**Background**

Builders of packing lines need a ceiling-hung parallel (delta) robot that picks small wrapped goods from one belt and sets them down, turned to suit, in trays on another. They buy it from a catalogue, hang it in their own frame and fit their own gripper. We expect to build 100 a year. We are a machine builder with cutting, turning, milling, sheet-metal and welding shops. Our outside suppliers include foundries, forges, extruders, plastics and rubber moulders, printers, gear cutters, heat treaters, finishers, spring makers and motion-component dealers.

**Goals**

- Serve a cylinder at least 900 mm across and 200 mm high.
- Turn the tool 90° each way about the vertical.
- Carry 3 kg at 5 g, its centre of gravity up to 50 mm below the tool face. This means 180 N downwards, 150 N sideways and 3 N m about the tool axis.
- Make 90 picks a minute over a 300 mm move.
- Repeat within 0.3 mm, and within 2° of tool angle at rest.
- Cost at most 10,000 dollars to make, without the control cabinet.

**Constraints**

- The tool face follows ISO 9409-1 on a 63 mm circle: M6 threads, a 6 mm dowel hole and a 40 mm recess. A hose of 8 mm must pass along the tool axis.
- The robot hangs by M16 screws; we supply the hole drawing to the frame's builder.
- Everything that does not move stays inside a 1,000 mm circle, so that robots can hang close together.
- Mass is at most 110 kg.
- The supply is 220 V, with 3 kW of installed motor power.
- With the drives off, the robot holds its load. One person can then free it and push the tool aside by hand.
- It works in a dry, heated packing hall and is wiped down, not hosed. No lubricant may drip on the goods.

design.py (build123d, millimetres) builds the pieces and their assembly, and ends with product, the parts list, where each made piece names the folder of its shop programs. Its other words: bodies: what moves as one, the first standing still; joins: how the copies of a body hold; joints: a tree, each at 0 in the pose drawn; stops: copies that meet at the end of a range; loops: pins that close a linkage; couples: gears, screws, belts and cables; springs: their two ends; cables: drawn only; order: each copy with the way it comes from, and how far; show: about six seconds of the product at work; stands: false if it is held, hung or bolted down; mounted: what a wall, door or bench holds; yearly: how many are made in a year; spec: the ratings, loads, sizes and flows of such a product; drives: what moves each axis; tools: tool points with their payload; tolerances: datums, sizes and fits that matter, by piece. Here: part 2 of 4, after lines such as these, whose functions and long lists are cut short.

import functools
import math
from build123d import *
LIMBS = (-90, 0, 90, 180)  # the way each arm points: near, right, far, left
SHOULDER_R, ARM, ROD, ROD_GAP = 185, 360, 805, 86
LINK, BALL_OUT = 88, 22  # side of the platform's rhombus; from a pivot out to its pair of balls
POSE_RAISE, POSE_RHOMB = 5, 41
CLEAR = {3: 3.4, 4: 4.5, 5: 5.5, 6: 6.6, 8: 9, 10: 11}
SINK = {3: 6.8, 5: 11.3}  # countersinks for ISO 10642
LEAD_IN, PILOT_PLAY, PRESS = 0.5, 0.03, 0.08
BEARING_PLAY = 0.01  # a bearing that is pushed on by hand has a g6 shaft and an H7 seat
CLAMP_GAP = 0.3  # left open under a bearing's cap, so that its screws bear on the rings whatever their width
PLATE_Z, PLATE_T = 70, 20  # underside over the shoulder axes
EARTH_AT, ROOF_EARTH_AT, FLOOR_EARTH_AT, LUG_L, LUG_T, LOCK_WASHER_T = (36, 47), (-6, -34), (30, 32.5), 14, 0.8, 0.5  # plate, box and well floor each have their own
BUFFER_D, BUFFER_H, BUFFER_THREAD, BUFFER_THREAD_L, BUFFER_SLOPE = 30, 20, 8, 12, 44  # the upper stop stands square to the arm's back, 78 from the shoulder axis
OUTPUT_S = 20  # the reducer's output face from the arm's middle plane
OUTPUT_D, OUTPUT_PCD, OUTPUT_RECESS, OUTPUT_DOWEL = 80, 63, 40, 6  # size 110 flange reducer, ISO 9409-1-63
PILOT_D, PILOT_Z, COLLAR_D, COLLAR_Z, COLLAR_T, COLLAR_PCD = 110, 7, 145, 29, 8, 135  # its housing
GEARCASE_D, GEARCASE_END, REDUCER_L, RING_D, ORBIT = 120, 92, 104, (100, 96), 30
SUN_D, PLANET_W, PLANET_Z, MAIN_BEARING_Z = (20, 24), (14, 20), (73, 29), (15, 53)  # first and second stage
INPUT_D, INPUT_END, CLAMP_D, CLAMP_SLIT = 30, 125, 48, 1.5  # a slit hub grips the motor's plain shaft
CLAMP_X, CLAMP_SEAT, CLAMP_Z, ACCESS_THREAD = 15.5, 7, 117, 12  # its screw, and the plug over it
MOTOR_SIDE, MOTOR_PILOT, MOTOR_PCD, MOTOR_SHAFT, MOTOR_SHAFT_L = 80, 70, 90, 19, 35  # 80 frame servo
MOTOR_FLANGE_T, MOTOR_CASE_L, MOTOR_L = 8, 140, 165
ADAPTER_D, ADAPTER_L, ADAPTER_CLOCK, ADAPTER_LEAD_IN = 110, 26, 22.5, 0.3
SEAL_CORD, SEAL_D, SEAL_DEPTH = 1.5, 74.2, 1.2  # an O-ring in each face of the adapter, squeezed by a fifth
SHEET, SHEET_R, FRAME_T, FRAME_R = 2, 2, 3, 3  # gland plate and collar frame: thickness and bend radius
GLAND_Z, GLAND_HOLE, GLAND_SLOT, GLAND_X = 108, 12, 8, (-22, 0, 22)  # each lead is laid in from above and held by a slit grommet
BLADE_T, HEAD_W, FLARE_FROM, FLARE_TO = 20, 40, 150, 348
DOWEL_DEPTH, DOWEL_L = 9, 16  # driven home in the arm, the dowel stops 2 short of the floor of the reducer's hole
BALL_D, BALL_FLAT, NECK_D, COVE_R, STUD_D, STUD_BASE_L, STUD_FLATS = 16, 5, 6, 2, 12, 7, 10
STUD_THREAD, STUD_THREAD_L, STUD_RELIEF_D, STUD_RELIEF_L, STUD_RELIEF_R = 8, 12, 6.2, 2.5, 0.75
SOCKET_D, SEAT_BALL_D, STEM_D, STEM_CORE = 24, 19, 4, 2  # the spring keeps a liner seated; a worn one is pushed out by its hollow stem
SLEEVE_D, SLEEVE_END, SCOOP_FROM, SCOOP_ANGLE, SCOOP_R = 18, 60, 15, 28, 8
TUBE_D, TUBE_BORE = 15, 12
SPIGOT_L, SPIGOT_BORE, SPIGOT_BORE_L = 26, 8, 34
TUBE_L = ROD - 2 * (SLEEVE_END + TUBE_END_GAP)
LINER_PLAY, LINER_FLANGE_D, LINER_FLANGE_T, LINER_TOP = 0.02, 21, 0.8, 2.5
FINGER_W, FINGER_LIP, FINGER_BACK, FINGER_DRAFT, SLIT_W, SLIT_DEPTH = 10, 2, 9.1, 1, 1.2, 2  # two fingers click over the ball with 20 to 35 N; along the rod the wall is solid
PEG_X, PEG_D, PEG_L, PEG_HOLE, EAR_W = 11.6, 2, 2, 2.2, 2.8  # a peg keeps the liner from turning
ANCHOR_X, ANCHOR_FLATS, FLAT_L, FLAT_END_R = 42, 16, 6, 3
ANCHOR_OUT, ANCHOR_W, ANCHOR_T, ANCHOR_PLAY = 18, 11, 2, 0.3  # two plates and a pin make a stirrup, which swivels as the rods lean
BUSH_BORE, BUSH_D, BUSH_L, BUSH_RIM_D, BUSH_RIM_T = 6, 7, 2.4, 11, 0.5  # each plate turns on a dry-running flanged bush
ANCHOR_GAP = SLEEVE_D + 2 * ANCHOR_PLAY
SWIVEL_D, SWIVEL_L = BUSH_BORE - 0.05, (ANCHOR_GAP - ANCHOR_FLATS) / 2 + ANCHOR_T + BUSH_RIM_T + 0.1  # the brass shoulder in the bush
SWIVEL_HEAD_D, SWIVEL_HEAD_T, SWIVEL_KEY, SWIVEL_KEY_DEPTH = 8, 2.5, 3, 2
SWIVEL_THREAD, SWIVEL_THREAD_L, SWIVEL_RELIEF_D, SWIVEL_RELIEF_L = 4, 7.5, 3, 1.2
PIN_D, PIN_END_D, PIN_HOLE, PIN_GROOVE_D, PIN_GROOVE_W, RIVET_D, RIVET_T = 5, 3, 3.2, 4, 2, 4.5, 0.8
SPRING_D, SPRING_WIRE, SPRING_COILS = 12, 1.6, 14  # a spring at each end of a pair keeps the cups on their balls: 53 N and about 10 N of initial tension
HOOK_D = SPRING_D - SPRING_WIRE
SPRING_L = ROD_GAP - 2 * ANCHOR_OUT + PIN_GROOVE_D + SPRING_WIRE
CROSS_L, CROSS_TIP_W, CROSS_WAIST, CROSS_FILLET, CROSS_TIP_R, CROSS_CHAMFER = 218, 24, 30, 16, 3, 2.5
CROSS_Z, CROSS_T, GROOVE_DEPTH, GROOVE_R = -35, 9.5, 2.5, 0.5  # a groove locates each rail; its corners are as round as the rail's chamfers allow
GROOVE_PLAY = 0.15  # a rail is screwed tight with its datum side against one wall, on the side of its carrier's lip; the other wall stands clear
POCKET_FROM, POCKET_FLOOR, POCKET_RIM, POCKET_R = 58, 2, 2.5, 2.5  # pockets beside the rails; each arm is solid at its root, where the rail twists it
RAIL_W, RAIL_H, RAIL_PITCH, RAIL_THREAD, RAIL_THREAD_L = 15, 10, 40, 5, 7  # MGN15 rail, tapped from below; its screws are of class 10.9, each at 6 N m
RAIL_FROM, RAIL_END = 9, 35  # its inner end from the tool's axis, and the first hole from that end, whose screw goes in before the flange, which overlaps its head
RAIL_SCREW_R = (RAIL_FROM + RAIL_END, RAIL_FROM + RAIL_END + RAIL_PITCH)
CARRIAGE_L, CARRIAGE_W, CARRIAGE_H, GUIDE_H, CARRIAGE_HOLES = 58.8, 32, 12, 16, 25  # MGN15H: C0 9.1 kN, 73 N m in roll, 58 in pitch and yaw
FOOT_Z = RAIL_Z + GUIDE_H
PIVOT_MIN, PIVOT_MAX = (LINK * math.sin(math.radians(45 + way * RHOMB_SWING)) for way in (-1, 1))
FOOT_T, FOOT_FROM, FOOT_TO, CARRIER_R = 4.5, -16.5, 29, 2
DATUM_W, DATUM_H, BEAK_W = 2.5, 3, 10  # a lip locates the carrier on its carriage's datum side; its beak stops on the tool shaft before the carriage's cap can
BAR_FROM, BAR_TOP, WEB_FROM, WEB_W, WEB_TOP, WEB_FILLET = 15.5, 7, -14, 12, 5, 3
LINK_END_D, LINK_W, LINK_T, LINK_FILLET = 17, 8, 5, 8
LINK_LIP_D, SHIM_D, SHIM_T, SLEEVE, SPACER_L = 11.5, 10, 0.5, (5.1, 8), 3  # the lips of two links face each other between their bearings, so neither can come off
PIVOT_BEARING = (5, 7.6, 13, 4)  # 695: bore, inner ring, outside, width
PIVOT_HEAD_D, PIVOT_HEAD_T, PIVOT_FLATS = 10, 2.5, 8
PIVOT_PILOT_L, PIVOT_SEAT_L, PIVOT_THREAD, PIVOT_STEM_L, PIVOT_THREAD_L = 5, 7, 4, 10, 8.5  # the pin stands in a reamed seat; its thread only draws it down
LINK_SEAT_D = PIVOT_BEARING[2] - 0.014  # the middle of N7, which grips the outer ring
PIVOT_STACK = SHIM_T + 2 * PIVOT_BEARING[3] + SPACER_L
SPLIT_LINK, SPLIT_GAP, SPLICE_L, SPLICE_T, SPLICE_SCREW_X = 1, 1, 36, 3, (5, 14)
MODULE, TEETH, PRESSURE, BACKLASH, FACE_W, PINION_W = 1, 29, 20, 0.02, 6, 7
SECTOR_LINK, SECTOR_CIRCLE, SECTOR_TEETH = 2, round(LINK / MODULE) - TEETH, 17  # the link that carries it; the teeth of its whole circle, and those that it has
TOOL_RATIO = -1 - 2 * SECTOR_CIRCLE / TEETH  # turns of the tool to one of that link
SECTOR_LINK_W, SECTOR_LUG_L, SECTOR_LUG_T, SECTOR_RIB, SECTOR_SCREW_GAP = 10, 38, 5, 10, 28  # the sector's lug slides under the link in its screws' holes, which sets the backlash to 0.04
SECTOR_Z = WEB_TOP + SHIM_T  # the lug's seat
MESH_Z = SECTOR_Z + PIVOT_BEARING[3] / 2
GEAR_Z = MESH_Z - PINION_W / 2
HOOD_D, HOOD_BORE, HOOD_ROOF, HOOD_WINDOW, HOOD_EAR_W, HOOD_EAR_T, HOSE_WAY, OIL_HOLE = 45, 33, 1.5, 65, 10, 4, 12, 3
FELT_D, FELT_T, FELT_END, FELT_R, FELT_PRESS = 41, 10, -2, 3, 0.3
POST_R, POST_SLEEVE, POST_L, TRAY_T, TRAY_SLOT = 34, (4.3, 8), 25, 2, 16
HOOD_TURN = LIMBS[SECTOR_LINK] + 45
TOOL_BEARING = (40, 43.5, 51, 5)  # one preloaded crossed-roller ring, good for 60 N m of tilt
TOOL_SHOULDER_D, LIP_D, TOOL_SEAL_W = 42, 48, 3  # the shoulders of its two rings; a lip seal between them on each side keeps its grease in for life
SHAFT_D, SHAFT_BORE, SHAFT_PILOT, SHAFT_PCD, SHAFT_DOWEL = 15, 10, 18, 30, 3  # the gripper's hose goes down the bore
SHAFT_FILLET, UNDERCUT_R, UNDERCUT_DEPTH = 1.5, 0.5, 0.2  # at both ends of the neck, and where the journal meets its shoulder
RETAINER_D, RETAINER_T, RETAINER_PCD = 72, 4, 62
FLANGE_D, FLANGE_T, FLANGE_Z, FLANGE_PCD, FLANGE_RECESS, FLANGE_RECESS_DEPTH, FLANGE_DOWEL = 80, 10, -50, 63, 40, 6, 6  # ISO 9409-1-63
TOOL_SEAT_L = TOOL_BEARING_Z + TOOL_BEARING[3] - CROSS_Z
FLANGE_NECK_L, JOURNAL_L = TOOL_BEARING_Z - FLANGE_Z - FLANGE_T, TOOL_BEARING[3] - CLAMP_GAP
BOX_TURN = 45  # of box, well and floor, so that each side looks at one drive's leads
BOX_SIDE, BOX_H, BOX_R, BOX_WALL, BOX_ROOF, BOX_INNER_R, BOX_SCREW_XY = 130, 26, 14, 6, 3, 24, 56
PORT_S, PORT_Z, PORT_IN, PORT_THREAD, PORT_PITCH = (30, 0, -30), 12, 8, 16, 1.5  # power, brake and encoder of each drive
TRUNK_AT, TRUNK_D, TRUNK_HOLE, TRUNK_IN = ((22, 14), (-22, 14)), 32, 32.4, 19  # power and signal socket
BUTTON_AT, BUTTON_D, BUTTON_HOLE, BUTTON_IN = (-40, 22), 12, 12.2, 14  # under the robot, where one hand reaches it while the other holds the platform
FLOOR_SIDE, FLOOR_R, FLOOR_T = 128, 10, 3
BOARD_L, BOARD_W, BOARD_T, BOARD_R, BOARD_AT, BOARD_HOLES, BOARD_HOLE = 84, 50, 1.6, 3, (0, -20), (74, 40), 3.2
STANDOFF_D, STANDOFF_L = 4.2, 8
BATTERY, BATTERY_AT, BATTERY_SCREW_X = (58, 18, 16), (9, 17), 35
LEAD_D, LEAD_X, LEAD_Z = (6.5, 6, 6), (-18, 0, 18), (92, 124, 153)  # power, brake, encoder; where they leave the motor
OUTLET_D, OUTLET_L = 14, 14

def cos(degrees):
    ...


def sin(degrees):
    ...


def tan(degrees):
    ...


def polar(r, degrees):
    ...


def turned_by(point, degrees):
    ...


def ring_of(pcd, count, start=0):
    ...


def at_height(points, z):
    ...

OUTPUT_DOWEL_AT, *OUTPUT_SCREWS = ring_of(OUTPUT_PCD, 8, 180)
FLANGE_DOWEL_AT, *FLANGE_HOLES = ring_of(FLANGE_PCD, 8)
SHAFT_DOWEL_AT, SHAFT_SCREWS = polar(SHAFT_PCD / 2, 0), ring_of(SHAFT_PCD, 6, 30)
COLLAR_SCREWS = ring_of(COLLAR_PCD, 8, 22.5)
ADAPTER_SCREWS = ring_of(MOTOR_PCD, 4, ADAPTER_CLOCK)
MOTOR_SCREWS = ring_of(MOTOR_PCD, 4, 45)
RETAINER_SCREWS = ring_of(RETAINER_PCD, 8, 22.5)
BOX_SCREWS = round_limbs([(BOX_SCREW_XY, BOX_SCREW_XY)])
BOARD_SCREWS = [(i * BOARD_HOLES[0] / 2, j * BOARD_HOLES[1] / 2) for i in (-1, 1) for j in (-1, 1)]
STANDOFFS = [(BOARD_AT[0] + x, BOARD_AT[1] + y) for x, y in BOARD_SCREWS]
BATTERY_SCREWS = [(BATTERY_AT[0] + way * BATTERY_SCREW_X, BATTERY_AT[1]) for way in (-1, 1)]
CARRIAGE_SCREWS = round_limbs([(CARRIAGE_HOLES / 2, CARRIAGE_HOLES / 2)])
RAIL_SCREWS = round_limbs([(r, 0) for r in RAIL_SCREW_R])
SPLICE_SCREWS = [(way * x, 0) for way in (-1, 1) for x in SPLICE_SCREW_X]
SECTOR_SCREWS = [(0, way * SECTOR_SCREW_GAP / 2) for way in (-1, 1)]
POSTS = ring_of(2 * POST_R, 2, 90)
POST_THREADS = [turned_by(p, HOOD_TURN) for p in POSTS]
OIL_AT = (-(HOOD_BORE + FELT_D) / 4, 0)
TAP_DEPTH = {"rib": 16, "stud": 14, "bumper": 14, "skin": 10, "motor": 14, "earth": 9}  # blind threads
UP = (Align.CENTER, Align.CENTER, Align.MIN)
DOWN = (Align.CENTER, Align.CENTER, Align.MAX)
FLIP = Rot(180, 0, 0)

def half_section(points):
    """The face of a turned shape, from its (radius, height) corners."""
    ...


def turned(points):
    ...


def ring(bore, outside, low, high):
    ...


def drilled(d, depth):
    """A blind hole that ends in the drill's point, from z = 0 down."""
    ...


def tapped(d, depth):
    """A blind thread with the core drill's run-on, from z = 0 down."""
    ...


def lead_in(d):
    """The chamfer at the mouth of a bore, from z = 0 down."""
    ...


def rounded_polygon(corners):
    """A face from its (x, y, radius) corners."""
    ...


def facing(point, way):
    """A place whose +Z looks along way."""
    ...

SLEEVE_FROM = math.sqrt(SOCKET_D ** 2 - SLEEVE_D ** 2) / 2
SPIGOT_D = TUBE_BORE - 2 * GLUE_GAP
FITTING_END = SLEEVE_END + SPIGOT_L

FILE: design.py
def make_cup_fitting():
    """x along the rod from the ball's centre; the cup opens toward +z."""
    with BuildPart() as fitting:
        with BuildSketch():
            with BuildLine():
                ThreePointArc((-SOCKET_D / 2, 0), (0, SOCKET_D / 2), (SLEEVE_FROM, SLEEVE_D / 2))
                Polyline((SLEEVE_FROM, SLEEVE_D / 2), (SLEEVE_END - LEAD_IN, SLEEVE_D / 2), (SLEEVE_END, SLEEVE_D / 2 - LEAD_IN), (SLEEVE_END, SPIGOT_D / 2),
                         (FITTING_END - LEAD_IN, SPIGOT_D / 2), (FITTING_END, SPIGOT_D / 2 - LEAD_IN), (FITTING_END, 0), (-SOCKET_D / 2, 0))
            make_face()
        revolve(axis=Axis.X)
        with Locations(facing((FITTING_END, 0, 0), (1, 0, 0))):
            add(drilled(SPIGOT_BORE, SPIGOT_BORE_L), mode=Mode.SUBTRACT)
        far = SCOOP_FROM + SOCKET_D / tan(SCOOP_ANGLE)
        scoop = [(-SOCKET_D, 0, 0), (SCOOP_FROM, 0, SCOOP_R), (far, SOCKET_D, 0), (-SOCKET_D, SOCKET_D, 0)]
        extrude(Plane.XZ * rounded_polygon(scoop), SOCKET_D, both=True, mode=Mode.SUBTRACT)
        Sphere(SEAT_BALL_D / 2, mode=Mode.SUBTRACT)
        Hole(STEM_D / 2)
        with Locations((PEG_X, 0, 0)):
            add(drilled(PEG_HOLE, PEG_L + LEAD_IN), mode=Mode.SUBTRACT)
        with BuildSketch(), Locations(*[(ANCHOR_X, way * (ANCHOR_FLATS / 2 + FLAT_END_R)) for way in (-1, 1)]):
            SlotCenterToCenter(FLAT_L, 2 * FLAT_END_R)
        extrude(amount=SLEEVE_D, both=True, mode=Mode.SUBTRACT)
        with Locations(facing((ANCHOR_X, 0, 0), (0, 1, 0))):
            Hole(SWIVEL_THREAD / 2)
    return fitting.part


def liner_blank():
    """The liner's outside, up to its flange."""
    outside, stem, end = SEAT_BALL_D / 2, (STEM_D + PRESS) / 2, -math.sqrt(SOCKET_D ** 2 - STEM_D ** 2) / 2
    root = -math.sqrt(outside ** 2 - stem ** 2)
    with BuildPart() as blank:
        with BuildSketch(Plane.XZ):
            with BuildLine():
                RadiusArc((outside, 0), (stem, root), outside)
                Polyline((stem, root), (stem, end + 0.3), (stem - 0.3, end), (0, end), (0, 0), (outside, 0))
            make_face()
        revolve(axis=Axis.Z)
        add(finger_room(), mode=Mode.SUBTRACT)
    return blank.part


def finger_backs():
    """The cone on which the fingers' backs lie; it widens toward their tips, so that the mould's cavity half can form them."""
    spread = SEAT_BALL_D / 2 * tan(FINGER_DRAFT)
    with BuildPart() as backs:
        Cone(FINGER_BACK - spread, FINGER_BACK + spread, SEAT_BALL_D)
    return backs.part


def finger_room():
    """What is taken from behind the fingers, so that they can spread inside the cup."""
    with BuildPart() as room:
        Box(FINGER_W + 2 * SLIT_W, 2 * SOCKET_D, SEAT_BALL_D)
        add(finger_backs(), mode=Mode.SUBTRACT)
    return room.part


def make_cup_liner():
    inside, rim = (BALL_D + LINER_PLAY) / 2, LINER_FLANGE_D / 2
    mouth = math.sqrt(inside ** 2 - FINGER_LIP ** 2)
    with BuildPart() as liner:
        add(liner_blank())
        revolve(Plane.XZ * rounded_polygon([(0, 0, 0), (rim, 0, 0), (rim, LINER_FLANGE_T, 0), (FINGER_BACK + 0.2, LINER_FLANGE_T, LINER_FLANGE_T / 2), (FINGER_BACK - 0.2, LINER_TOP, 0), (0, LINER_TOP, 0)]), Axis.Z)
        with BuildSketch(), Locations((PEG_X / 2, 0)):
            SlotCenterToCenter(PEG_X, EAR_W)
        extrude(amount=LINER_FLANGE_T)
        Box(FINGER_W + SLIT_W, LINER_FLANGE_D, LINER_TOP, align=UP)
        with Locations((PEG_X, 0, 0)):
            Cylinder(PEG_D / 2, PEG_L, align=DOWN)
        add(finger_room(), mode=Mode.SUBTRACT)
        with BuildSketch(Plane.XZ):
            with BuildLine():
                RadiusArc((0, -inside), (mouth, FINGER_LIP), -inside)
                Polyline((mouth, FINGER_LIP), (inside, LINER_TOP), (0, LINER_TOP), (0, -inside))
            make_face()
        revolve(axis=Axis.Z, mode=Mode.SUBTRACT)
        Cylinder(STEM_CORE / 2, SOCKET_D / 2 - 1.5, align=DOWN, mode=Mode.SUBTRACT)
        with BuildSketch():
            Circle(inside)
            Rectangle(FINGER_W + SLIT_W, SOCKET_D, mode=Mode.SUBTRACT)
        extrude(amount=LINER_TOP, mode=Mode.SUBTRACT)
        with BuildSketch(Plane.XZ), Locations(*[(way * (FINGER_W + SLIT_W) / 2, LINER_TOP) for way in (-1, 1)]):
            SlotOverall(2 * (SLIT_DEPTH + LINER_TOP), SLIT_W, rotation=90)
        extrude(amount=SOCKET_D, both=True, mode=Mode.SUBTRACT)
    return liner.part


def make_anchor_plate():
    with BuildPart() as plate:
        with BuildSketch(), Locations((ANCHOR_OUT / 2, 0)):
            SlotCenterToCenter(ANCHOR_OUT, ANCHOR_W)
        extrude(amount=ANCHOR_T)
        Hole(BUSH_D / 2)
        with Locations((ANCHOR_OUT, 0)):
            Hole(PIN_HOLE / 2)
    return plate.part


def make_anchor_pin(head_d=RIVET_D, head_t=RIVET_T):
    """Both ends are riveted over the plates."""
    with BuildPart() as pin:
        Cylinder(PIN_END_D / 2, ANCHOR_GAP + 2 * ANCHOR_T)
        Cylinder(PIN_D / 2, ANCHOR_GAP)
        with Locations(*[(0, 0, way * (ANCHOR_GAP / 2 + ANCHOR_T + head_t / 2)) for way in (-1, 1)]):
            Cylinder(head_d / 2, head_t)
        add(ring(PIN_GROOVE_D, 2 * PIN_D, -PIN_GROOVE_W / 2, PIN_GROOVE_W / 2), mode=Mode.SUBTRACT)
    return pin.part


def make_anchor_swivel():
    """A shoulder screw: the shoulder seats on the fitting's flat at z = 0."""
    r, relief, rim, top = SWIVEL_THREAD / 2, SWIVEL_RELIEF_D / 2, SWIVEL_HEAD_D / 2, SWIVEL_L + SWIVEL_HEAD_T
    with BuildPart() as swivel:
        revolve(half_section([(0, -SWIVEL_THREAD_L), (r - LEAD_IN, -SWIVEL_THREAD_L), (r, LEAD_IN - SWIVEL_THREAD_L), (r, -SWIVEL_RELIEF_L), (relief, -SWIVEL_RELIEF_L), (relief, 0), (SWIVEL_D / 2, 0),
                              (SWIVEL_D / 2, SWIVEL_L), (rim, SWIVEL_L), (rim, top - LEAD_IN), (rim - LEAD_IN, top), (0, top)]), Axis.Z)
        with Locations((0, 0, top)):
            add(drilled(SWIVEL_KEY, SWIVEL_KEY_DEPTH + LEAD_IN), mode=Mode.SUBTRACT)
        with BuildSketch(Plane.XY.offset(top)):
            RegularPolygon(SWIVEL_KEY / 2 + PILOT_PLAY, 6, major_radius=False)
        extrude(amount=-SWIVEL_KEY_DEPTH, mode=Mode.SUBTRACT)
    return swivel.part


def make_rod_spring():
    with BuildPart() as spring:
        with Locations((0, 0, SPRING_L / 2)):
            Cylinder(SPRING_D / 2, SPRING_L - 2 * (HOOK_D - SPRING_WIRE))
            Hole(SPRING_D / 2 - SPRING_WIRE)
        with Locations((0, 0, HOOK_D / 2), (0, 0, SPRING_L - HOOK_D / 2)):
            Torus(HOOK_D / 2, SPRING_WIRE / 2, rotation=(90, 0, 0))
        Box(2 * SPRING_D, 2 * SPRING_D, SPRING_L, align=UP, mode=Mode.INTERSECT)
    return spring.part


# ---------------------------------------------------------------- platform
GROOVE_W = RAIL_W + GROOVE_PLAY


def cross_outline():
    quarter = [(CROSS_L / 2, -CROSS_TIP_W / 2, CROSS_TIP_R), (CROSS_L / 2, CROSS_TIP_W / 2, CROSS_TIP_R), (CROSS_WAIST, CROSS_WAIST, CROSS_FILLET)]
    return rounded_polygon([(*turned_by(c, a), c[2]) for a in LIMBS for c in quarter])


def cross_pockets():
    """Two pockets in each arm, between the rail's groove and the rim."""
    slope, near = (CROSS_WAIST - CROSS_TIP_W / 2) / (CROSS_L / 2 - CROSS_WAIST), RAIL_W / 2 + POCKET_RIM
    far = CROSS_WAIST - POCKET_RIM - slope * (POCKET_FROM - CROSS_WAIST)
    end = POCKET_FROM + (far - near - 2 * POCKET_R) / slope
    corners = [(POCKET_FROM, near), (end, near), (end, near + 2 * POCKET_R), (POCKET_FROM, far)]
    return [rounded_polygon([(*turned_by((x, way * y), a), POCKET_R) for x, y in corners[::way]]) for way in (-1, 1) for a in LIMBS]


def make_platform_cross():
    with BuildPart() as cross:
        extrude(cross_outline(), CROSS_T, dir=(0, 0, 1))
        chamfer(cross.edges().group_by(Axis.Z)[0], CROSS_CHAMFER)
        for pocket in cross_pockets():
            extrude(Pos(0, 0, POCKET_FLOOR) * pocket, CROSS_T, dir=(0, 0, 1), mode=Mode.SUBTRACT)
        for a in LIMBS:
            with BuildSketch(Plane.YZ.rotated((0, 0, a))), Locations((GROOVE_PLAY / 2, CROSS_T)):
                RectangleRounded(GROOVE_W, 2 * GROOVE_DEPTH, GROOVE_R)
            extrude(amount=CROSS_L, mode=Mode.SUBTRACT)
        with Locations(FLIP):
            CounterBoreHole(LIP_D / 2, (TOOL_BEARING[2] + BEARING_PLAY) / 2, TOOL_SEAT_L)
            add(lead_in(TOOL_BEARING[2] + BEARING_PLAY), mode=Mode.SUBTRACT)
            with Locations(*RAIL_SCREWS):
                CounterSinkHole(CLEAR[RAIL_THREAD] / 2, SINK[RAIL_THREAD] / 2, counter_sink_angle=90)
        for d, places in ((3, RETAINER_SCREWS), (4, POST_THREADS)):
            with Locations(*places):
                Hole(d / 2)
    return cross.part


def carrier_foot():
    side, beak = CARRIAGE_W / 2, SHAFT_D / 2 - PIVOT_MIN
    return rounded_polygon([(FOOT_FROM, -side - DATUM_W, CARRIER_R), (FOOT_TO, -side - DATUM_W, CARRIER_R), (FOOT_TO, side, CARRIER_R), (FOOT_FROM, side, CARRIER_R),
                            (FOOT_FROM, BEAK_W / 2, 6), (beak, BEAK_W / 2, 1), (beak, -BEAK_W / 2, 1), (FOOT_FROM, -BEAK_W / 2, 6)])


def carrier_top():
    """The bar for two ball studs and the web to the pivot."""
    half = [(WEB_FROM, WEB_W / 2, WEB_FILLET), (BAR_FROM, WEB_W / 2, WEB_FILLET), (BAR_FROM, HEAD_W / 2, 1), (FOOT_TO, HEAD_W / 2, 1)]
    return rounded_polygon([(x, -y, r) for x, y, r in half] + half[::-1])


def make_ball_carrier():
    """The pivot stands at the origin, the balls at z = 0."""
    with BuildPart() as carrier:
        extrude(Pos(0, 0, FOOT_Z - DATUM_H) * carrier_foot(), DATUM_H + FOOT_T, dir=(0, 0, 1))
        with Locations((0, -CARRIAGE_W / 2, FOOT_Z)):
            Box(2 * CARRIAGE_L, HEAD_W, DATUM_H, align=(Align.CENTER, Align.MIN, Align.MAX), mode=Mode.SUBTRACT)
        extrude(Pos(0, 0, FOOT_Z + FOOT_T) * carrier_top(), BAR_TOP - FOOT_Z - FOOT_T, dir=(0, 0, 1))
        with Locations(*CARRIAGE_SCREWS):
            Hole(CLEAR[3] / 2)
        with Locations((BAR_FROM, 0, WEB_TOP)):
            Box(HEAD_W, HEAD_W, BAR_TOP, align=(Align.MAX, Align.CENTER, Align.MIN), mode=Mode.SUBTRACT)
        with Locations((0, 0, WEB_TOP)):
            Hole(PIVOT_THREAD / 2)
            add(drilled(PIVOT_BEARING[0], PIVOT_SEAT_L), mode=Mode.SUBTRACT)
            add(lead_in(PIVOT_BEARING[0]), mode=Mode.SUBTRACT)
        with Locations(*[facing((BALL_OUT, way * HEAD_W / 2, 0), (0, way, 0)) for way in (-1, 1)]):
            add(tapped(STUD_THREAD, TAP_DEPTH["stud"]), mode=Mode.SUBTRACT)
    return carrier.part


LINK_ENDS, HALF_L = [(0, 0), (LINK, 0)], (LINK - SPLIT_GAP) / 2
HALF_LINK_THREADS = [(LINK / 2 - x, 0) for x in SPLICE_SCREW_X]
SECTOR_LINK_HOLES = [(LINK / 2 + y, 0) for _, y in SECTOR_SCREWS]


def link_outline(width=LINK_W, length=LINK, eyes=LINK_ENDS):
    with BuildSketch() as outline:
        Rectangle(length, width, align=(Align.MIN, Align.CENTER))
        with Locations(*eyes):
            Circle(LINK_END_D / 2)
        fillet([v for v in outline.vertices() if abs(abs(v.Y) - width / 2) < 0.01 and min(abs(v.X - x) for x, _ in eyes) < LINK_END_D / 2], LINK_FILLET)
    return outline.sketch


def link_bar(outline, eyes, hole_d=0, holes=()):
    with BuildPart() as link:
        extrude(outline, LINK_T, dir=(0, 0, 1))
        with Locations(*at_height(eyes, LINK_T)):
            CounterBoreHole(LINK_LIP_D / 2, LINK_SEAT_D / 2, PIVOT_BEARING[3])
            add(lead_in(LINK_SEAT_D), mode=Mode.SUBTRACT)
        for place in holes:
            with Locations(place):
                Hole(hole_d / 2)
    return link.part


def make_platform_link():
    return link_bar(link_outline(), LINK_ENDS)


def make_sector_link():
    return link_bar(link_outline(SECTOR_LINK_W), LINK_ENDS, CLEAR[4], SECTOR_LINK_HOLES)

def make_half_link():
    return link_bar(link_outline(LINK_W, HALF_L, LINK_ENDS[:1]), LINK_ENDS[:1], 3, HALF_LINK_THREADS)


def make_link_splice():
    with BuildPart() as splice:
        with BuildSketch():
            RectangleRounded(SPLICE_L, LINK_W, CARRIER_R)
        extrude(amount=SPLICE_T)
        with Locations(*SPLICE_SCREWS):
            Hole(CLEAR[3] / 2)
    return splice.part


PIVOT_SHANK_L = PIVOT_STACK + PIVOT_PILOT_L
PIVOT_L = PIVOT_SHANK_L + PIVOT_STEM_L


def make_pivot_pin():
    """Its head bears at z = 0; one diameter carries the bearings and pilots in the carrier."""
    r, stem = (PIVOT_BEARING[0] - BEARING_PLAY) / 2, PIVOT_THREAD / 2
    with BuildPart() as pin:
        revolve(half_section([(0, -PIVOT_L), (stem - LEAD_IN, -PIVOT_L), (stem, LEAD_IN - PIVOT_L), (stem, -PIVOT_SHANK_L), (r, LEAD_IN - PIVOT_SHANK_L), (r, 0), (PIVOT_HEAD_D / 2, 0),
                              (PIVOT_HEAD_D / 2, PIVOT_HEAD_T), (0, PIVOT_HEAD_T)]), Axis.Z)
        with Locations(*[(way * (PIVOT_FLATS + PIVOT_HEAD_D) / 2, 0, 0) for way in (-1, 1)]):
            Box(PIVOT_HEAD_D, PIVOT_HEAD_D, PIVOT_HEAD_T, align=UP, mode=Mode.SUBTRACT)
    return pin.part


def tip_d(teeth):
    return MODULE * (teeth + 2)


def gear_outline(teeth):
    """Involute teeth, the first on +x."""
    pitch, step = MODULE * teeth / 2, 360 / teeth
    base, root, tip = pitch * cos(PRESSURE), pitch - 1.25 * MODULE, tip_d(teeth) / 2

    def half_angle(r):
        roll = math.acos(min(base / r, 1))
        return math.degrees((math.pi * MODULE / 2 - BACKLASH) / (2 * pitch) + tan(PRESSURE) - math.radians(PRESSURE) - math.tan(roll) + roll)

    foot = max(base, root)
    radii = [foot + (tip - foot) * f for f in (0, 0.15, 0.4, 0.7, 1)]
    with BuildSketch() as outline:
        with BuildLine():
            for a in (step * k for k in range(teeth)):
                for way in (-1, 1):
                    Spline(*[polar(r, a + way * half_angle(r)) for r in radii])
                    if base > root:
                        Line(polar(root, a + way * half_angle(foot)), polar(base, a + way * half_angle(foot)))
                RadiusArc(polar(tip, a - half_angle(tip)), polar(tip, a + half_angle(tip)), -tip)
                RadiusArc(polar(root, a + half_angle(foot)), polar(root, a + step - half_angle(foot)), -root)
        make_face()
    return outline.sketch


SECTOR_TOP = MESH_Z + FACE_W / 2 - SECTOR_Z
SECTOR_SEAT = (SECTOR_LINK_W + 1) / 2  # the rebate for the link, which leaves it room to be set


def sector_blank():
    """About the link's middle, +x toward the pinion: a fan, and the lug under the link."""
    tip, spread, back, side = tip_d(SECTOR_CIRCLE) / 2, 180 * SECTOR_TEETH / SECTOR_CIRCLE, -SECTOR_LINK_W / 2, SECTOR_LUG_L / 2
    with BuildSketch() as blank:
        with BuildLine():
            CenterArc((0, 0), tip, -spread, 2 * spread)
            FilletPolyline(polar(tip, spread), (side / tan(spread), side), (back, side), (back, -side), (side / tan(spread), -side), polar(tip, -spread), radius=5)
        make_face()
    return blank.sketch


def make_sector():
    """The lug's seat is z = 0."""
    with BuildPart() as sector:
        with BuildSketch(Plane.XY.offset(-SECTOR_LUG_T)):
            add(sector_blank())
            add(gear_outline(SECTOR_CIRCLE), mode=Mode.INTERSECT)
        extrude(amount=SECTOR_LUG_T + SECTOR_TOP, dir=(0, 0, 1))
        with Locations((SECTOR_SEAT, 0, 0)):
            Box(LINK, LINK, SECTOR_TOP, align=(Align.MAX, Align.CENTER, Align.MIN), mode=Mode.SUBTRACT)
        with Locations((SECTOR_RIB, 0, SECTOR_TOP - FACE_W)):
            Box(LINK, LINK, SECTOR_LUG_T, align=(Align.MIN, Align.CENTER, Align.MAX), mode=Mode.SUBTRACT)
        with Locations(*SECTOR_SCREWS):
            Hole(4 / 2)
    return sector.part


def hood_plan():
    """+x toward the sector; an ear on each side stands on a post."""
    with BuildSketch() as plan:
        Circle(HOOD_D / 2)
        SlotCenterToCenter(2 * POST_R, HOOD_EAR_W, rotation=90)
        fillet([v for v in plan.vertices() if abs(abs(v.X) - HOOD_EAR_W / 2) < 0.01 and abs(v.Y) < HOOD_D / 2], 5)
    return plan.sketch


def felt_bed():
    with BuildSketch() as bed:
        Circle(FELT_D / 2)
        split(bisect_by=Plane.YZ.offset(FELT_END), keep=Keep.BOTTOM)
        fillet(bed.vertices().group_by(Axis.X)[-1], FELT_R)
    return bed.sketch


def hood_room():
    """For the pinion, the felt and the sector."""
    with BuildSketch() as room:
        Circle(HOOD_BORE / 2)
        add(felt_bed())
        Polygon((0, 0), polar(POST_R, -HOOD_WINDOW), (POST_R, -HOOD_D / 2), (POST_R, HOOD_D / 2), polar(POST_R, HOOD_WINDOW), align=None)
    return room.sketch


def make_gear_hood():
    with BuildPart() as hood:
        extrude(hood_plan(), HOOD_EAR_T, dir=(0, 0, 1))
        Cylinder(HOOD_D / 2, FELT_T + HOOD_ROOF, align=UP)
        extrude(hood_room(), FELT_T, dir=(0, 0, 1), mode=Mode.SUBTRACT)
        for d, places in ((CLEAR[4], POSTS), (HOSE_WAY, [(0, 0)]), (OIL_HOLE, [OIL_AT])):
            with Locations(*places):
                Hole(d / 2)
    return hood.part


def make_drip_tray():
    """It slides round the tool shaft's neck from the sector's side; the felt covers its slot."""
    with BuildPart() as tray:
        with BuildSketch():
            add(hood_plan())
            with Locations((-HOOD_D / 2, 0)):
                SlotCenterToCenter(HOOD_D, TRAY_SLOT, mode=Mode.SUBTRACT)
        extrude(amount=TRAY_T, dir=(0, 0, 1))
        with Locations(*POSTS):
            Hole(CLEAR[4] / 2)
    return tray.part


def make_oil_felt():
    with BuildPart() as felt:
        with BuildSketch():
            add(felt_bed())
            Circle(tip_d(TEETH) / 2 - FELT_PRESS, mode=Mode.SUBTRACT)
        extrude(amount=FELT_T, dir=(0, 0, 1))
    return felt.part


SHAFT_Z = FLANGE_Z + FLANGE_T + CLAMP_GAP  # the shaft's lower end
SHAFT_SHOULDER = FLANGE_NECK_L + JOURNAL_L
SHAFT_DISC_TOP, SHAFT_GEAR = SHAFT_SHOULDER + TOOL_SEAL_W, GEAR_Z - SHAFT_Z


def make_tool_shaft():
    """A thick disc is the bearing's journal and shoulder; six screws, each at 1.3 N m, draw the flange up its pilot against the inner ring."""
    bore, pilot, journal, disc, neck = SHAFT_BORE / 2, (SHAFT_PILOT - PILOT_PLAY) / 2, (TOOL_BEARING[0] - BEARING_PLAY) / 2, TOOL_SHOULDER_D / 2, SHAFT_D / 2
    with BuildPart() as shaft:
        with BuildSketch(Plane.XZ):
            add(rounded_polygon([(bore, 0, 0), (pilot - LEAD_IN, 0, 0), (pilot, LEAD_IN, 0), (pilot, FLANGE_NECK_L, 0), (journal - LEAD_IN, FLANGE_NECK_L, 0), (journal, FLANGE_NECK_L + LEAD_IN, 0),
                                 (journal, SHAFT_SHOULDER, 0), (disc, SHAFT_SHOULDER, 0), (disc, SHAFT_DISC_TOP - CLAMP_GAP, 0), (disc - CLAMP_GAP, SHAFT_DISC_TOP, 0), (neck, SHAFT_DISC_TOP, SHAFT_FILLET),
                                 (neck, SHAFT_GEAR, SHAFT_FILLET), (neck + 2 * SHAFT_FILLET, SHAFT_GEAR, 0), (neck + 2 * SHAFT_FILLET, SHAFT_GEAR + 1, 0), (bore, SHAFT_GEAR + 1, 0)]))
            with Locations((journal + UNDERCUT_R - UNDERCUT_DEPTH, SHAFT_SHOULDER - UNDERCUT_R)):
                Circle(UNDERCUT_R, mode=Mode.SUBTRACT)
        revolve(axis=Axis.Z)
        extrude(Pos(0, 0, SHAFT_GEAR) * gear_outline(TEETH), PINION_W, dir=(0, 0, 1))
        Hole(bore)
        for d, places in ((3, SHAFT_SCREWS), (SHAFT_DOWEL, [SHAFT_DOWEL_AT])):
            with Locations(*places):
                Cylinder(d / 2, SHAFT_DISC_TOP, align=UP, mode=Mode.SUBTRACT)
        with Locations((0, 0, SHAFT_GEAR + PINION_W)):
            add(lead_in(SHAFT_BORE), mode=Mode.SUBTRACT)
    return shaft.part


def make_bearing_retainer():
    """Its recess centres on the outer ring, and its bore holds the lower seal."""
    with BuildPart() as retainer:
        Cylinder(RETAINER_D / 2, RETAINER_T, align=UP)
        with Locations((0, 0, RETAINER_T)):
            CounterBoreHole(LIP_D / 2, (TOOL_BEARING[2] + PILOT_PLAY) / 2, RETAINER_T - TOOL_SEAL_W)
        with Locations(FLIP):
            add(lead_in(LIP_D), mode=Mode.SUBTRACT)
            with Locations(*RETAINER_SCREWS):
                CounterSinkHole(CLEAR[3] / 2, SINK[3] / 2, counter_sink_angle=90)
    return retainer.part


def make_tool_flange():
    """Its neck bears on the inner ring, and is the lower seal's track."""
    rim, recess, neck, socket, bore, top = FLANGE_D / 2, FLANGE_RECESS / 2, TOOL_SHOULDER_D / 2, SHAFT_PILOT / 2, SHAFT_BORE / 2, FLANGE_T + FLANGE_NECK_L
    with BuildPart() as flange:
        revolve(half_section([(bore, FLANGE_RECESS_DEPTH), (recess, FLANGE_RECESS_DEPTH), (recess, LEAD_IN), (recess + LEAD_IN, 0), (rim - 1, 0), (rim, 1), (rim, FLANGE_T - LEAD_IN), (rim - LEAD_IN, FLANGE_T),
                              (neck, FLANGE_T), (neck, top - CLAMP_GAP), (neck - CLAMP_GAP, top), (socket + LEAD_IN, top), (socket, top - LEAD_IN), (socket, FLANGE_T), (bore, FLANGE_T)]), Axis.Z)
        with Locations(*FLANGE_HOLES, FLANGE_DOWEL_AT):
            Hole(6 / 2)
        with Locations(*[Pos(*p, FLANGE_RECESS_DEPTH) * FLIP for p in SHAFT_SCREWS]):
            CounterSinkHole(CLEAR[3] / 2, SINK[3] / 2, top - FLANGE_RECESS_DEPTH, 90)
        with Locations(SHAFT_DOWEL_AT):
            Hole(SHAFT_DOWEL / 2)
    return flange.part


# ---------------------------------------------------------------- connector box
def make_connector_box():
    with BuildPart() as box:
        with BuildSketch():
            RectangleRounded(BOX_SIDE, BOX_SIDE, BOX_R)
        extrude(amount=BOX_H)
        with BuildSketch():
            RectangleRounded(BOX_SIDE - 2 * BOX_WALL, BOX_SIDE - 2 * BOX_WALL, BOX_INNER_R)
        extrude(amount=BOX_H - BOX_ROOF, mode=Mode.SUBTRACT)
        for d, places in ((CLEAR[5], BOX_SCREWS), (TRUNK_HOLE, TRUNK_AT), (CLEAR[4], [ROOF_EARTH_AT])):
            with Locations(*places):
                Hole(d / 2)
        with Locations(*port_places()):
            Cylinder(PORT_THREAD / 2, 2 * BOX_WALL, align=DOWN, mode=Mode.SUBTRACT)
    return box.part


def port_places():
    return [Rot(0, 0, a) * Pos(BOX_SIDE / 2, s, PORT_Z) * Rot(0, 90, 0) for a in LIMBS for s in PORT_S]


def make_well_floor():
    with BuildPart() as floor:
        with BuildSketch():
            RectangleRounded(FLOOR_SIDE, FLOOR_SIDE, FLOOR_R)
        extrude(amount=FLOOR_T)
        for d, places in ((CLEAR[5], BOX_SCREWS), (CLEAR[4], [FLOOR_EARTH_AT]), (BUTTON_HOLE, [BUTTON_AT]), (STANDOFF_D, STANDOFFS), (3, BATTERY_SCREWS)):
            with Locations(*places):
                Hole(d / 2)
    return floor.part


def make_brake_board():
    with BuildPart() as board:
        with BuildSketch():
            RectangleRounded(BOARD_L, BOARD_W, BOARD_R)
        extrude(amount=BOARD_T)
        with Locations(*BOARD_SCREWS):
            Hole(BOARD_HOLE / 2)
    return board.part


# ---------------------------------------------------------------- standard parts
HEADS = {"ISO4762": {3: (5.5, 3, 2.5), 4: (7, 4, 3), 5: (8.5, 5, 4), 6: (10, 6, 5), 8: (13, 8, 6), 10: (16, 10, 8)},  # head across, high, key
         "ISO7380": {3: (5.7, 1.65, 2), 4: (7.6, 2.2, 2.5), 5: (9.5, 2.75, 3)},
         "ISO10642": {3: (6.72, 1.86, 2), 5: (11.2, 3.1, 3)}}


def make_screw(standard, d, length):
    across, high, key = HEADS[standard][d]
    r, rim, top = d / 2, across / 2, 0 if standard == "ISO10642" else high
    head = {"ISO4762": [(r, 0), (rim, 0), (rim, 0.9 * high), (rim - 0.1 * high, high)],
            "ISO7380": [(r, 0), (rim, 0), (rim, 0.15 * high), (0.8 * rim, 0.65 * high), (0.45 * rim, high)],
            "ISO10642": [(r, -high), (rim, 0)]}[standard]
    with BuildPart() as screw:
        revolve(half_section([(0, -length), (0.8 * r, -length), (r, 0.2 * r - length), *head, (0, top)]), Axis.Z)
        with BuildSketch(Plane.XY.offset(top)):
            RegularPolygon(key / 2, 6, major_radius=False)
        extrude(amount=-0.55 * high, mode=Mode.SUBTRACT)
    return screw.part


def make_set_screw(d, length):
    with BuildPart() as screw:
        revolve(half_section([(0, -length), (d / 2 - 0.6, -length), (d / 2, 0.6 - length), (d / 2, 0), (0, 0)]), Axis.Z)
        with BuildSketch():
            RegularPolygon(d / 4, 6, major_radius=False)
        extrude(amount=-0.4 * length, mode=Mode.SUBTRACT)
    return screw.part


def make_dowel(d, length):
    with BuildPart() as dowel:
        Cylinder(d / 2, length, align=UP)
        chamfer(dowel.edges().filter_by(GeomType.CIRCLE), d / 10)
    return dowel.part


def make_inner_ring(bore, land, outside, width):
    return ring(bore, land, 0, width)


def make_outer_ring(bore, land, outside, width):
    r, rim = land / 2 + 0.05, (outside - land + bore) / 2
    return turned([(r, 0.3), (rim, 0.3), (rim, 0), (outside / 2, 0), (outside / 2, width), (rim, width), (rim, width - 0.3), (r, width - 0.3)])


def make_sealed_bearing(bore, outside, width):
    """A bearing inside a bought unit, drawn as one piece with a shallow groove between the rings on each face."""
    mid, ball = (bore + outside) / 4, (outside - bore) / 7
    with BuildPart() as bearing:
        add(ring(bore + 2 * PILOT_PLAY, outside, 0, width))
        for low in (0, width - 0.8):
            add(ring(2 * (mid - 0.7 * ball), 2 * (mid + 0.7 * ball), low, low + 0.8), mode=Mode.SUBTRACT)
    return bearing.part


def make_o_ring():
    with BuildPart() as seal:
        Torus((MOTOR_PILOT + SEAL_CORD) / 2, SEAL_CORD / 2)
    return seal.part


def make_buffer(d, height):
    stud = BUFFER_THREAD / 2
    return turned([(0, -BUFFER_THREAD_L), (stud, -BUFFER_THREAD_L), (stud, 0), (d / 2, 0), (d / 2, height), (0, height)])


def make_tool_seal():
    """The lip points up, to shed dirt above the bearing and hold grease below it; it is drawn as it stands before it is stretched."""
    r, rim = TOOL_SHOULDER_D / 2, LIP_D / 2
    return turned([(rim - 1, 0), (rim, 0), (rim, TOOL_SEAL_W), (rim - 1, TOOL_SEAL_W), (rim - 1, 1.2), (r + 0.3, 2.4), (r - 0.2, 2), (r + 1, 0.5), (rim - 1, 0.5)])


GROMMET_D, GROMMET_LIP = 15, 2


def make_grommet():
    """The sheet lies under z = 0."""
    bore, groove, rim = max(LEAD_D) / 2 + 0.05, GLAND_HOLE / 2, GROMMET_D / 2
    return turned([(bore, -SHEET - GROMMET_LIP), (groove, -SHEET - GROMMET_LIP), (rim, -SHEET), (groove, -SHEET), (groove, 0), (rim, 0), (rim, GROMMET_LIP), (bore, GROMMET_LIP)])


def make_stirrup_bush():
    """Its flange bears at z = 0."""
    bore, r, rim = BUSH_BORE / 2, BUSH_D / 2, BUSH_RIM_D / 2
    return turned([(bore, BUSH_RIM_T - BUSH_L), (r, BUSH_RIM_T - BUSH_L), (r, 0), (rim, 0), (rim, BUSH_RIM_T), (bore, BUSH_RIM_T)])


def make_spring_pin(d, length):
    with BuildPart() as pin:
        add(ring(0.6 * d, d, 0, length))
        Box(d, 0.1 * d, length, align=(Align.MIN, Align.CENTER, Align.MIN), mode=Mode.SUBTRACT)
    return pin.part


def make_rod_tube():
    return ring(TUBE_BORE, TUBE_D, 0, TUBE_L)


def make_rail():
    with BuildPart() as rail:
        with BuildSketch(Plane.YZ.offset(RAIL_FROM)) as section:
            Rectangle(RAIL_W, RAIL_H, align=(Align.CENTER, Align.MIN))
            chamfer(section.vertices().group_by(Axis.Y)[0], GROOVE_R)
            with Locations((-RAIL_W / 2, RAIL_H - 2.5), (RAIL_W / 2, RAIL_H - 2.5)):
                Rectangle(2, 2, mode=Mode.SUBTRACT)
        extrude(amount=CROSS_L / 2 - RAIL_FROM)
        with Locations(*[(r, 0) for r in RAIL_SCREW_R]):
            Cylinder(RAIL_THREAD / 2, RAIL_THREAD_L, align=UP, mode=Mode.SUBTRACT)
    return rail.part


def make_carriage():
    """On its rail's z = 0, under its carrier's pivot."""
    with BuildPart() as carriage:
        with BuildSketch(Plane.YZ):
            with Locations((0, GUIDE_H)):
                Rectangle(CARRIAGE_W, CARRIAGE_H, align=(Align.CENTER, Align.MAX))
            Rectangle(RAIL_W + 0.1, 2 * RAIL_H + 0.1, mode=Mode.SUBTRACT)
            with Locations((-RAIL_W / 2, RAIL_H - 2.5), (RAIL_W / 2, RAIL_H - 2.5)):
                Rectangle(1.9, 1.9)
        extrude(amount=CARRIAGE_L / 2, both=True)
        with Locations(*at_height(CARRIAGE_SCREWS, GUIDE_H)):
            Cylinder(3 / 2, 4, align=DOWN, mode=Mode.SUBTRACT)
    return carriage.part


# ---------------------------------------------------------------- bought reducer, z from its output face; wheels are drawn at their pitch circles
MESH = 0.4  # between two pitch circles as drawn
PLANET_PIN, MAIN_BEARING, INPUT_BEARING = 12, (OUTPUT_D, 100, 10), (INPUT_D, 55, 13)
PLANETS = ring_of(2 * ORBIT, 3, 90)
OUTPUT_END, INPUT_BEARING_Z, SHAFT_SEAL_Z = MAIN_BEARING_Z[1] + MAIN_BEARING[2], 94, 7.5


def make_reducer_housing():
    pilot, seat, rear = PILOT_D / 2, MAIN_BEARING[1] / 2, (MOTOR_PILOT - PILOT_PLAY) / 2
    outside = [(pilot - LEAD_IN, PILOT_Z), (pilot - PILOT_PLAY / 2, PILOT_Z + LEAD_IN), (pilot - PILOT_PLAY / 2, COLLAR_Z), (COLLAR_D / 2, COLLAR_Z), (COLLAR_D / 2, COLLAR_Z + COLLAR_T),
               (GEARCASE_D / 2, COLLAR_Z + COLLAR_T), (GEARCASE_D / 2, GEARCASE_END), (ADAPTER_D / 2, GEARCASE_END + 5), (ADAPTER_D / 2, REDUCER_L), (rear, REDUCER_L), (rear, REDUCER_L + 3.5), (rear - LEAD_IN, REDUCER_L + 4)]
    inside = [(INPUT_BEARING[1] / 2, REDUCER_L + 4), (INPUT_BEARING[1] / 2, INPUT_BEARING_Z), (INPUT_BEARING[1] / 2 - 2, INPUT_BEARING_Z), (INPUT_BEARING[1] / 2 - 2, 89), (RING_D[0] / 2, 89),
              (RING_D[0] / 2, MAIN_BEARING_Z[1]), (RING_D[1] / 2, MAIN_BEARING_Z[1]), (RING_D[1] / 2, MAIN_BEARING_Z[0] + MAIN_BEARING[2]), (seat, MAIN_BEARING_Z[0] + MAIN_BEARING[2]), (seat, PILOT_Z)]
    with BuildPart() as housing:
        revolve(half_section(outside + inside), Axis.Z)
        with Locations(*COLLAR_SCREWS):
            Hole(CLEAR[5] / 2)
        with Locations(*at_height(ADAPTER_SCREWS, REDUCER_L)):
            Cylinder(6 / 2, 13, align=DOWN, mode=Mode.SUBTRACT)
    return housing.part


def make_reducer_output():
    r, recess, sun = OUTPUT_D / 2, OUTPUT_RECESS / 2, SUN_D[1] / 2 + 1
    with BuildPart() as output:
        revolve(half_section([(0, 6), (recess, 6), (recess, LEAD_IN), (recess + LEAD_IN, 0), (r - LEAD_IN, 0), (r, LEAD_IN), (r, OUTPUT_END), (sun, OUTPUT_END), (sun, PLANET_Z[1] - 1), (0, PLANET_Z[1] - 1)]), Axis.Z)
        with Locations(*PLANETS):
            add(ring(PLANET_PIN, (RING_D[1] - SUN_D[1]) / 2 + 3, PLANET_Z[1], PLANET_Z[1] + PLANET_W[1]), mode=Mode.SUBTRACT)
        with Locations(*[(-x, y) for x, y in OUTPUT_SCREWS]):
            Cylinder(6 / 2, 14, align=UP, mode=Mode.SUBTRACT)
        with Locations((-OUTPUT_DOWEL_AT[0], 0)):
            Cylinder(OUTPUT_DOWEL / 2, DOWEL_DEPTH, align=UP, mode=Mode.SUBTRACT)
    return output.part


def make_reducer_carrier():
    """The first stage's carrier, with the second stage's sun."""
    sun = (SUN_D[1] - MESH) / 2
    with BuildPart() as carrier:
        revolve(half_section([(0, PLANET_Z[1] - 0.5), (sun, PLANET_Z[1] - 0.5), (sun, OUTPUT_END + 0.5), (OUTPUT_D / 2 - 1, OUTPUT_END + 0.5), (OUTPUT_D / 2 - 1, PLANET_Z[0]), (SUN_D[0] / 2 + 1, PLANET_Z[0]),
                              (SUN_D[0] / 2 + 1, PLANET_Z[0] - 0.5), (0, PLANET_Z[0] - 0.5)]), Axis.Z)
        with Locations(*at_height(PLANETS, PLANET_Z[0])):
            Cylinder(PLANET_PIN / 2, PLANET_W[0] + 1, align=UP)
    return carrier.part


def make_planet(stage):
    return ring(PLANET_PIN, (RING_D[stage] - SUN_D[stage]) / 2 - MESH, 0, PLANET_W[stage])


def make_reducer_input():
    sun, r, hub, floor = (SUN_D[0] - MESH) / 2, INPUT_D / 2, CLAMP_D / 2, REDUCER_L + ADAPTER_L - MOTOR_SHAFT_L - 1
    with BuildPart() as shaft:
        revolve(half_section([(0, PLANET_Z[0]), (sun, PLANET_Z[0]), (sun, 89), (r, 89), (r, REDUCER_L + 5), (hub, REDUCER_L + 5), (hub, INPUT_END), (MOTOR_SHAFT / 2 + LEAD_IN, INPUT_END),
                              (MOTOR_SHAFT / 2, INPUT_END - LEAD_IN), (MOTOR_SHAFT / 2, floor), (0, floor)]), Axis.Z)
        with Locations((0, 0, REDUCER_L + 4)):
            Box(hub, CLAMP_SLIT, MOTOR_SHAFT_L, align=(Align.MIN, Align.CENTER, Align.MIN), mode=Mode.SUBTRACT)
            Box(hub, CLAMP_D, 1, align=(Align.MIN, Align.CENTER, Align.MIN), mode=Mode.SUBTRACT)
        with Locations(facing((CLAMP_X, 0, CLAMP_Z), (0, 1, 0))):
            Hole(5 / 2)
        with Locations(facing((CLAMP_X, hub, CLAMP_Z), (0, 1, 0))):
            CounterBoreHole(CLEAR[5] / 2, 9 / 2, hub - CLAMP_SEAT, hub)
    return shaft.part


def make_shaft_seal():
    """Its lip is drawn as it stands before it is stretched over the output."""
    r, rim = OUTPUT_D / 2, MAIN_BEARING[1] / 2
    return turned([(r + 0.5, 0), (rim, 0), (rim, 7), (rim - 2, 7), (rim - 2, 2), (r + 3, 2), (r + 3, 6), (r + 0.5, 6), (r - 0.8, 4.5)])


# ---------------------------------------------------------------- bought servo motor, z from its mounting face
FRONT_BEARING, REAR_BEARING, MOTOR_BEARING_Z = (20, 47, 14), (15, 35, 11), (2, 97)
STATOR_D, ROTOR_D, STACK_Z, BRAKE_Z, BRAKE_DISC_Z, ENCODER_D, CODE_DISC_Z = 74, 41, (28, 86), (110, 136), 113, 46, 146


def motor_outline():
    with BuildSketch() as outline:
        Rectangle(MOTOR_SIDE, MOTOR_SIDE)
        with Locations(*ring_of(MOTOR_PCD + 24, 4, 45)):
            RectangleRounded(30, 30, 6.5, mode=Mode.SUBTRACT)
    return outline.sketch


def motor_outlet(k):
    return Pos(-LEAD_X[k], MOTOR_SIDE / 2, LEAD_Z[k]) * Rot(-90, 0, 0)


def make_motor_case():
    front, rear, room = FRONT_BEARING[1] / 2, REAR_BEARING[1] / 2, STATOR_D / 2
    with BuildPart() as case:
        with BuildSketch():
            RectangleRounded(MOTOR_SIDE, MOTOR_SIDE, 5)
        extrude(amount=MOTOR_FLANGE_T)
        extrude(motor_outline(), MOTOR_CASE_L)
        Cylinder((MOTOR_PILOT - PILOT_PLAY) / 2, 3, align=DOWN)
        with Locations(motor_outlet(0), motor_outlet(1)):
            Cylinder(OUTLET_D / 2, OUTLET_L, align=UP)
        revolve(half_section([(0, -3), (11, -3), (11, 0), (front - 3, 0), (front - 3, MOTOR_BEARING_Z[0]), (front, MOTOR_BEARING_Z[0]), (front, 17), (room, 17), (room, MOTOR_BEARING_Z[1]), (rear, MOTOR_BEARING_Z[1]),
                              (rear, BRAKE_Z[0] - 2), (rear - 3, BRAKE_Z[0] - 2), (rear - 3, BRAKE_Z[0]), (room - 1, BRAKE_Z[0]), (room - 1, BRAKE_Z[1] + 1), (9, BRAKE_Z[1] + 1), (9, MOTOR_CASE_L), (0, MOTOR_CASE_L)]), Axis.Z, mode=Mode.SUBTRACT)
        with Locations(*MOTOR_SCREWS):
            Hole(CLEAR[6] / 2)
    return case.part


def make_motor_stator():
    """Laminations, with the windings' heads at both ends."""
    bore, rim, (low, high) = ROTOR_D / 2 + 0.5, STATOR_D / 2, STACK_Z
    return turned([(bore, low), (bore + 2, low), (bore + 2, low - 9), (rim - 3, low - 9), (rim - 3, low), (rim, low), (rim, high), (rim - 3, high), (rim - 3, high + 9), (bore + 2, high + 9), (bore + 2, high), (bore, high)])


def make_motor_rotor():
    """Shaft, magnets, brake disc and code disc."""
    r, front, rear, core = MOTOR_SHAFT / 2 - 0.01, FRONT_BEARING[0] / 2, REAR_BEARING[0] / 2, ROTOR_D / 2
    shoulder = MOTOR_BEARING_Z[0] + FRONT_BEARING[2] + 0.1
    with BuildPart() as rotor:
        revolve(half_section([(0, -MOTOR_SHAFT_L), (r - LEAD_IN, -MOTOR_SHAFT_L), (r, LEAD_IN - MOTOR_SHAFT_L), (r, -3), (front, -3), (front, shoulder), (front + 3, shoulder), (front + 3, STACK_Z[0]), (core, STACK_Z[0]),
                              (core, STACK_Z[1]), (front, STACK_Z[1]), (front, MOTOR_BEARING_Z[1] - 0.1), (rear, MOTOR_BEARING_Z[1] - 0.1), (rear, BRAKE_DISC_Z), (28, BRAKE_DISC_Z), (28, BRAKE_DISC_Z + 3), (rear, BRAKE_DISC_Z + 3),
                              (rear, CODE_DISC_Z), (18, CODE_DISC_Z), (18, CODE_DISC_Z + 1), (0, CODE_DISC_Z + 1)]), Axis.Z)
    return rotor.part


def make_motor_brake():
    """Pressure plate, armature and coil pot round the rotor's disc."""
    bore, rim, (low, high) = REAR_BEARING[0] / 2 + 1, STATOR_D / 2 - 2, BRAKE_Z
    return turned([(bore, low), (rim, low), (rim, high), (bore, high), (bore, BRAKE_DISC_Z + 3.2), (29, BRAKE_DISC_Z + 3.2), (29, BRAKE_DISC_Z - 0.2), (bore, BRAKE_DISC_Z - 0.2)])


def make_motor_encoder():
    r = ENCODER_D / 2
    return turned([(9, MOTOR_CASE_L), (r, MOTOR_CASE_L), (r, MOTOR_L - 7), (0, MOTOR_L - 7), (0, CODE_DISC_Z + 2), (r - 3, CODE_DISC_Z + 2), (r - 3, CODE_DISC_Z - 1), (9, CODE_DISC_Z - 1)])


def make_encoder_cap():
    with BuildPart() as cap:
        extrude(Pos(0, 0, MOTOR_CASE_L) * motor_outline(), MOTOR_L - MOTOR_CASE_L)
        with Locations(motor_outlet(2)):
            Cylinder(OUTLET_D / 2, OUTLET_L, align=UP)
        with Locations((0, 0, MOTOR_CASE_L)):
            Cylinder(STATOR_D / 2 - 1, MOTOR_L - MOTOR_CASE_L - 2.5, align=UP, mode=Mode.SUBTRACT)
    return cap.part


# ---------------------------------------------------------------- bought electrical parts
NIPPLE_D, NIPPLE_L, PORT_FLATS, PORT_HEX_T = 12, 10, 18, 3


def make_lead_plug(d, length):
    """Screws over a keyed M12 nipple; its mouth is at z = 0."""
    r = d / 2
    return turned([(NIPPLE_D / 2, 0), (r, 0), (r, 11), (r - 0.5, 11), (r - 0.5, length - 12), (r - 3, length), (0, length), (0, NIPPLE_L - 2), (NIPPLE_D / 2, NIPPLE_L - 2)])


def make_port():
    with BuildPart() as port:
        Cylinder(PORT_THREAD / 2, PORT_IN, align=DOWN)
        Cylinder(NIPPLE_D / 2, PORT_HEX_T + NIPPLE_L, align=UP)
        with BuildSketch():
            RegularPolygon(PORT_FLATS / 2, 6, major_radius=False)
        extrude(amount=PORT_HEX_T)
    return port.part


def make_trunk_socket():
    r = TRUNK_D / 2
    return turned([(0, -TRUNK_IN), (r, -TRUNK_IN), (r, 0), (r + 3.5, 0), (r + 3.5, 3), (r + 1, 3), (r + 1, 14), (r - 1.5, 14), (r - 1.5, 6), (0, 6)])


def make_nut(d, flats, top):
    with BuildPart() as nut:
        with BuildSketch():
            RegularPolygon(flats / 2, 6, major_radius=False)
        extrude(amount=top)
        Hole(d / 2)
    return nut.part


def make_button():
    """Its face lies sunk in the bezel."""
    r = BUTTON_D / 2
    with BuildPart() as button:
        revolve(half_section([(0, -BUTTON_IN), (r, -BUTTON_IN), (r, 0), (r + 1, 0), (r + 1, 2), (r - 1.5, 2), (r - 1.5, 1.5), (0, 1.5)]), Axis.Z)
        with Locations((0, 0, -BUTTON_IN)):
            Box(6, 0.6, 5, align=DOWN)
    return button.part

def make_battery():
    with BuildPart() as battery:
        Box(*BATTERY, align=UP)
        with BuildSketch():
            SlotCenterToCenter(2 * BATTERY_SCREW_X, 9)
        extrude(amount=2)
        with Locations((-BATTERY_SCREW_X, 0), (BATTERY_SCREW_X, 0)):
            Hole(CLEAR[3] / 2)
    return battery.part


def make_earth_lug():
    with BuildPart() as lug:
        Cylinder(4, LUG_T, align=UP)
        Box(LUG_L, 4, LUG_T, align=(Align.MAX, Align.CENTER, Align.MIN))
        with Locations((3 - LUG_L, 0, 0)):
            Box(6, 4, 4, align=UP)
        Hole(4.3 / 2)
    return lug.part


# ---------------------------------------------------------------- motion
def pivot_radii(rhomb):
    """How far each carrier's pivot stands from the tool's axis."""
    return [LINK * sin(rhomb), LINK * cos(rhomb)] * 2


PIVOT_R = pivot_radii(POSE_RHOMB)
BALLS_Z = -FLANGE_Z
AXIS_Z = BALLS_Z + math.sqrt(ROD ** 2 - (SHOULDER_R + ARM * cos(POSE_RAISE) - PIVOT_R[1] - BALL_OUT) ** 2) - ARM * sin(POSE_RAISE)


def arm_raises(x=0, y=0, lift=0, turn=0):
    """Each arm's angle over level that brings the platform to x, y and lift, with the tool turned."""
    angles = []
    for a, pivot in zip(LIMBS, pivot_radii(POSE_RHOMB + turn / TOOL_RATIO)):
        r, s = turned_by((x, y), -a)
        u, w = r + pivot + BALL_OUT - SHOULDER_R, BALLS_Z + lift - AXIS_Z
        angles.append(math.degrees(math.atan2(w, u) + math.acos((u * u + s * s + w * w + ARM ** 2 - ROD ** 2) / (2 * ARM * math.hypot(u, w)))))
    return angles


RAISES = arm_raises()
TOOL_CLOCK = HOOD_TURN + 180 + TOOL_RATIO * (POSE_RHOMB - 45)  # at mid-stroke the sector's middle tooth stands in a gap of the pinion

# ---------------------------------------------------------------- places
FOUR = range(4)
PLATE = Pos(0, 0, AXIS_Z + PLATE_Z)
DECK = PLATE * Pos(0, 0, PLATE_T)
BOX = DECK * Rot(0, 0, BOX_TURN)
WELL = BOX * Pos(0, 0, -PLATE_T - FLOOR_T)
BUTTON = WELL * Pos(*BUTTON_AT) * FLIP
BONDS = [BOX * Pos(*ROOF_EARTH_AT, BOX_H - BOX_ROOF) * Rot(0, 180, 0), WELL * Pos(*FLOOR_EARTH_AT, FLOOR_T)]  # earth bolts, on the inner face of roof and floor
EARTHS = [BOX * Pos(*EARTH_AT), *BONDS]
PORTS = [BOX * place for place in port_places()]
LIMB = [Rot(0, 0, a) * Pos(SHOULDER_R, 0, AXIS_Z) for a in LIMBS]
ALONG = Location(Plane((0, 0, 0), x_dir=(-1, 0, 0), z_dir=(0, 1, 0)))  # z along the shoulder axis, y up
SWUNG = [limb * Rot(0, -up, 0) for limb, up in zip(LIMB, RAISES)]
BLADE = [place * Plane.XZ.location for place in SWUNG]
OUTPUT = [place * Pos(0, OUTPUT_S, 0) * ALONG for place in SWUNG]
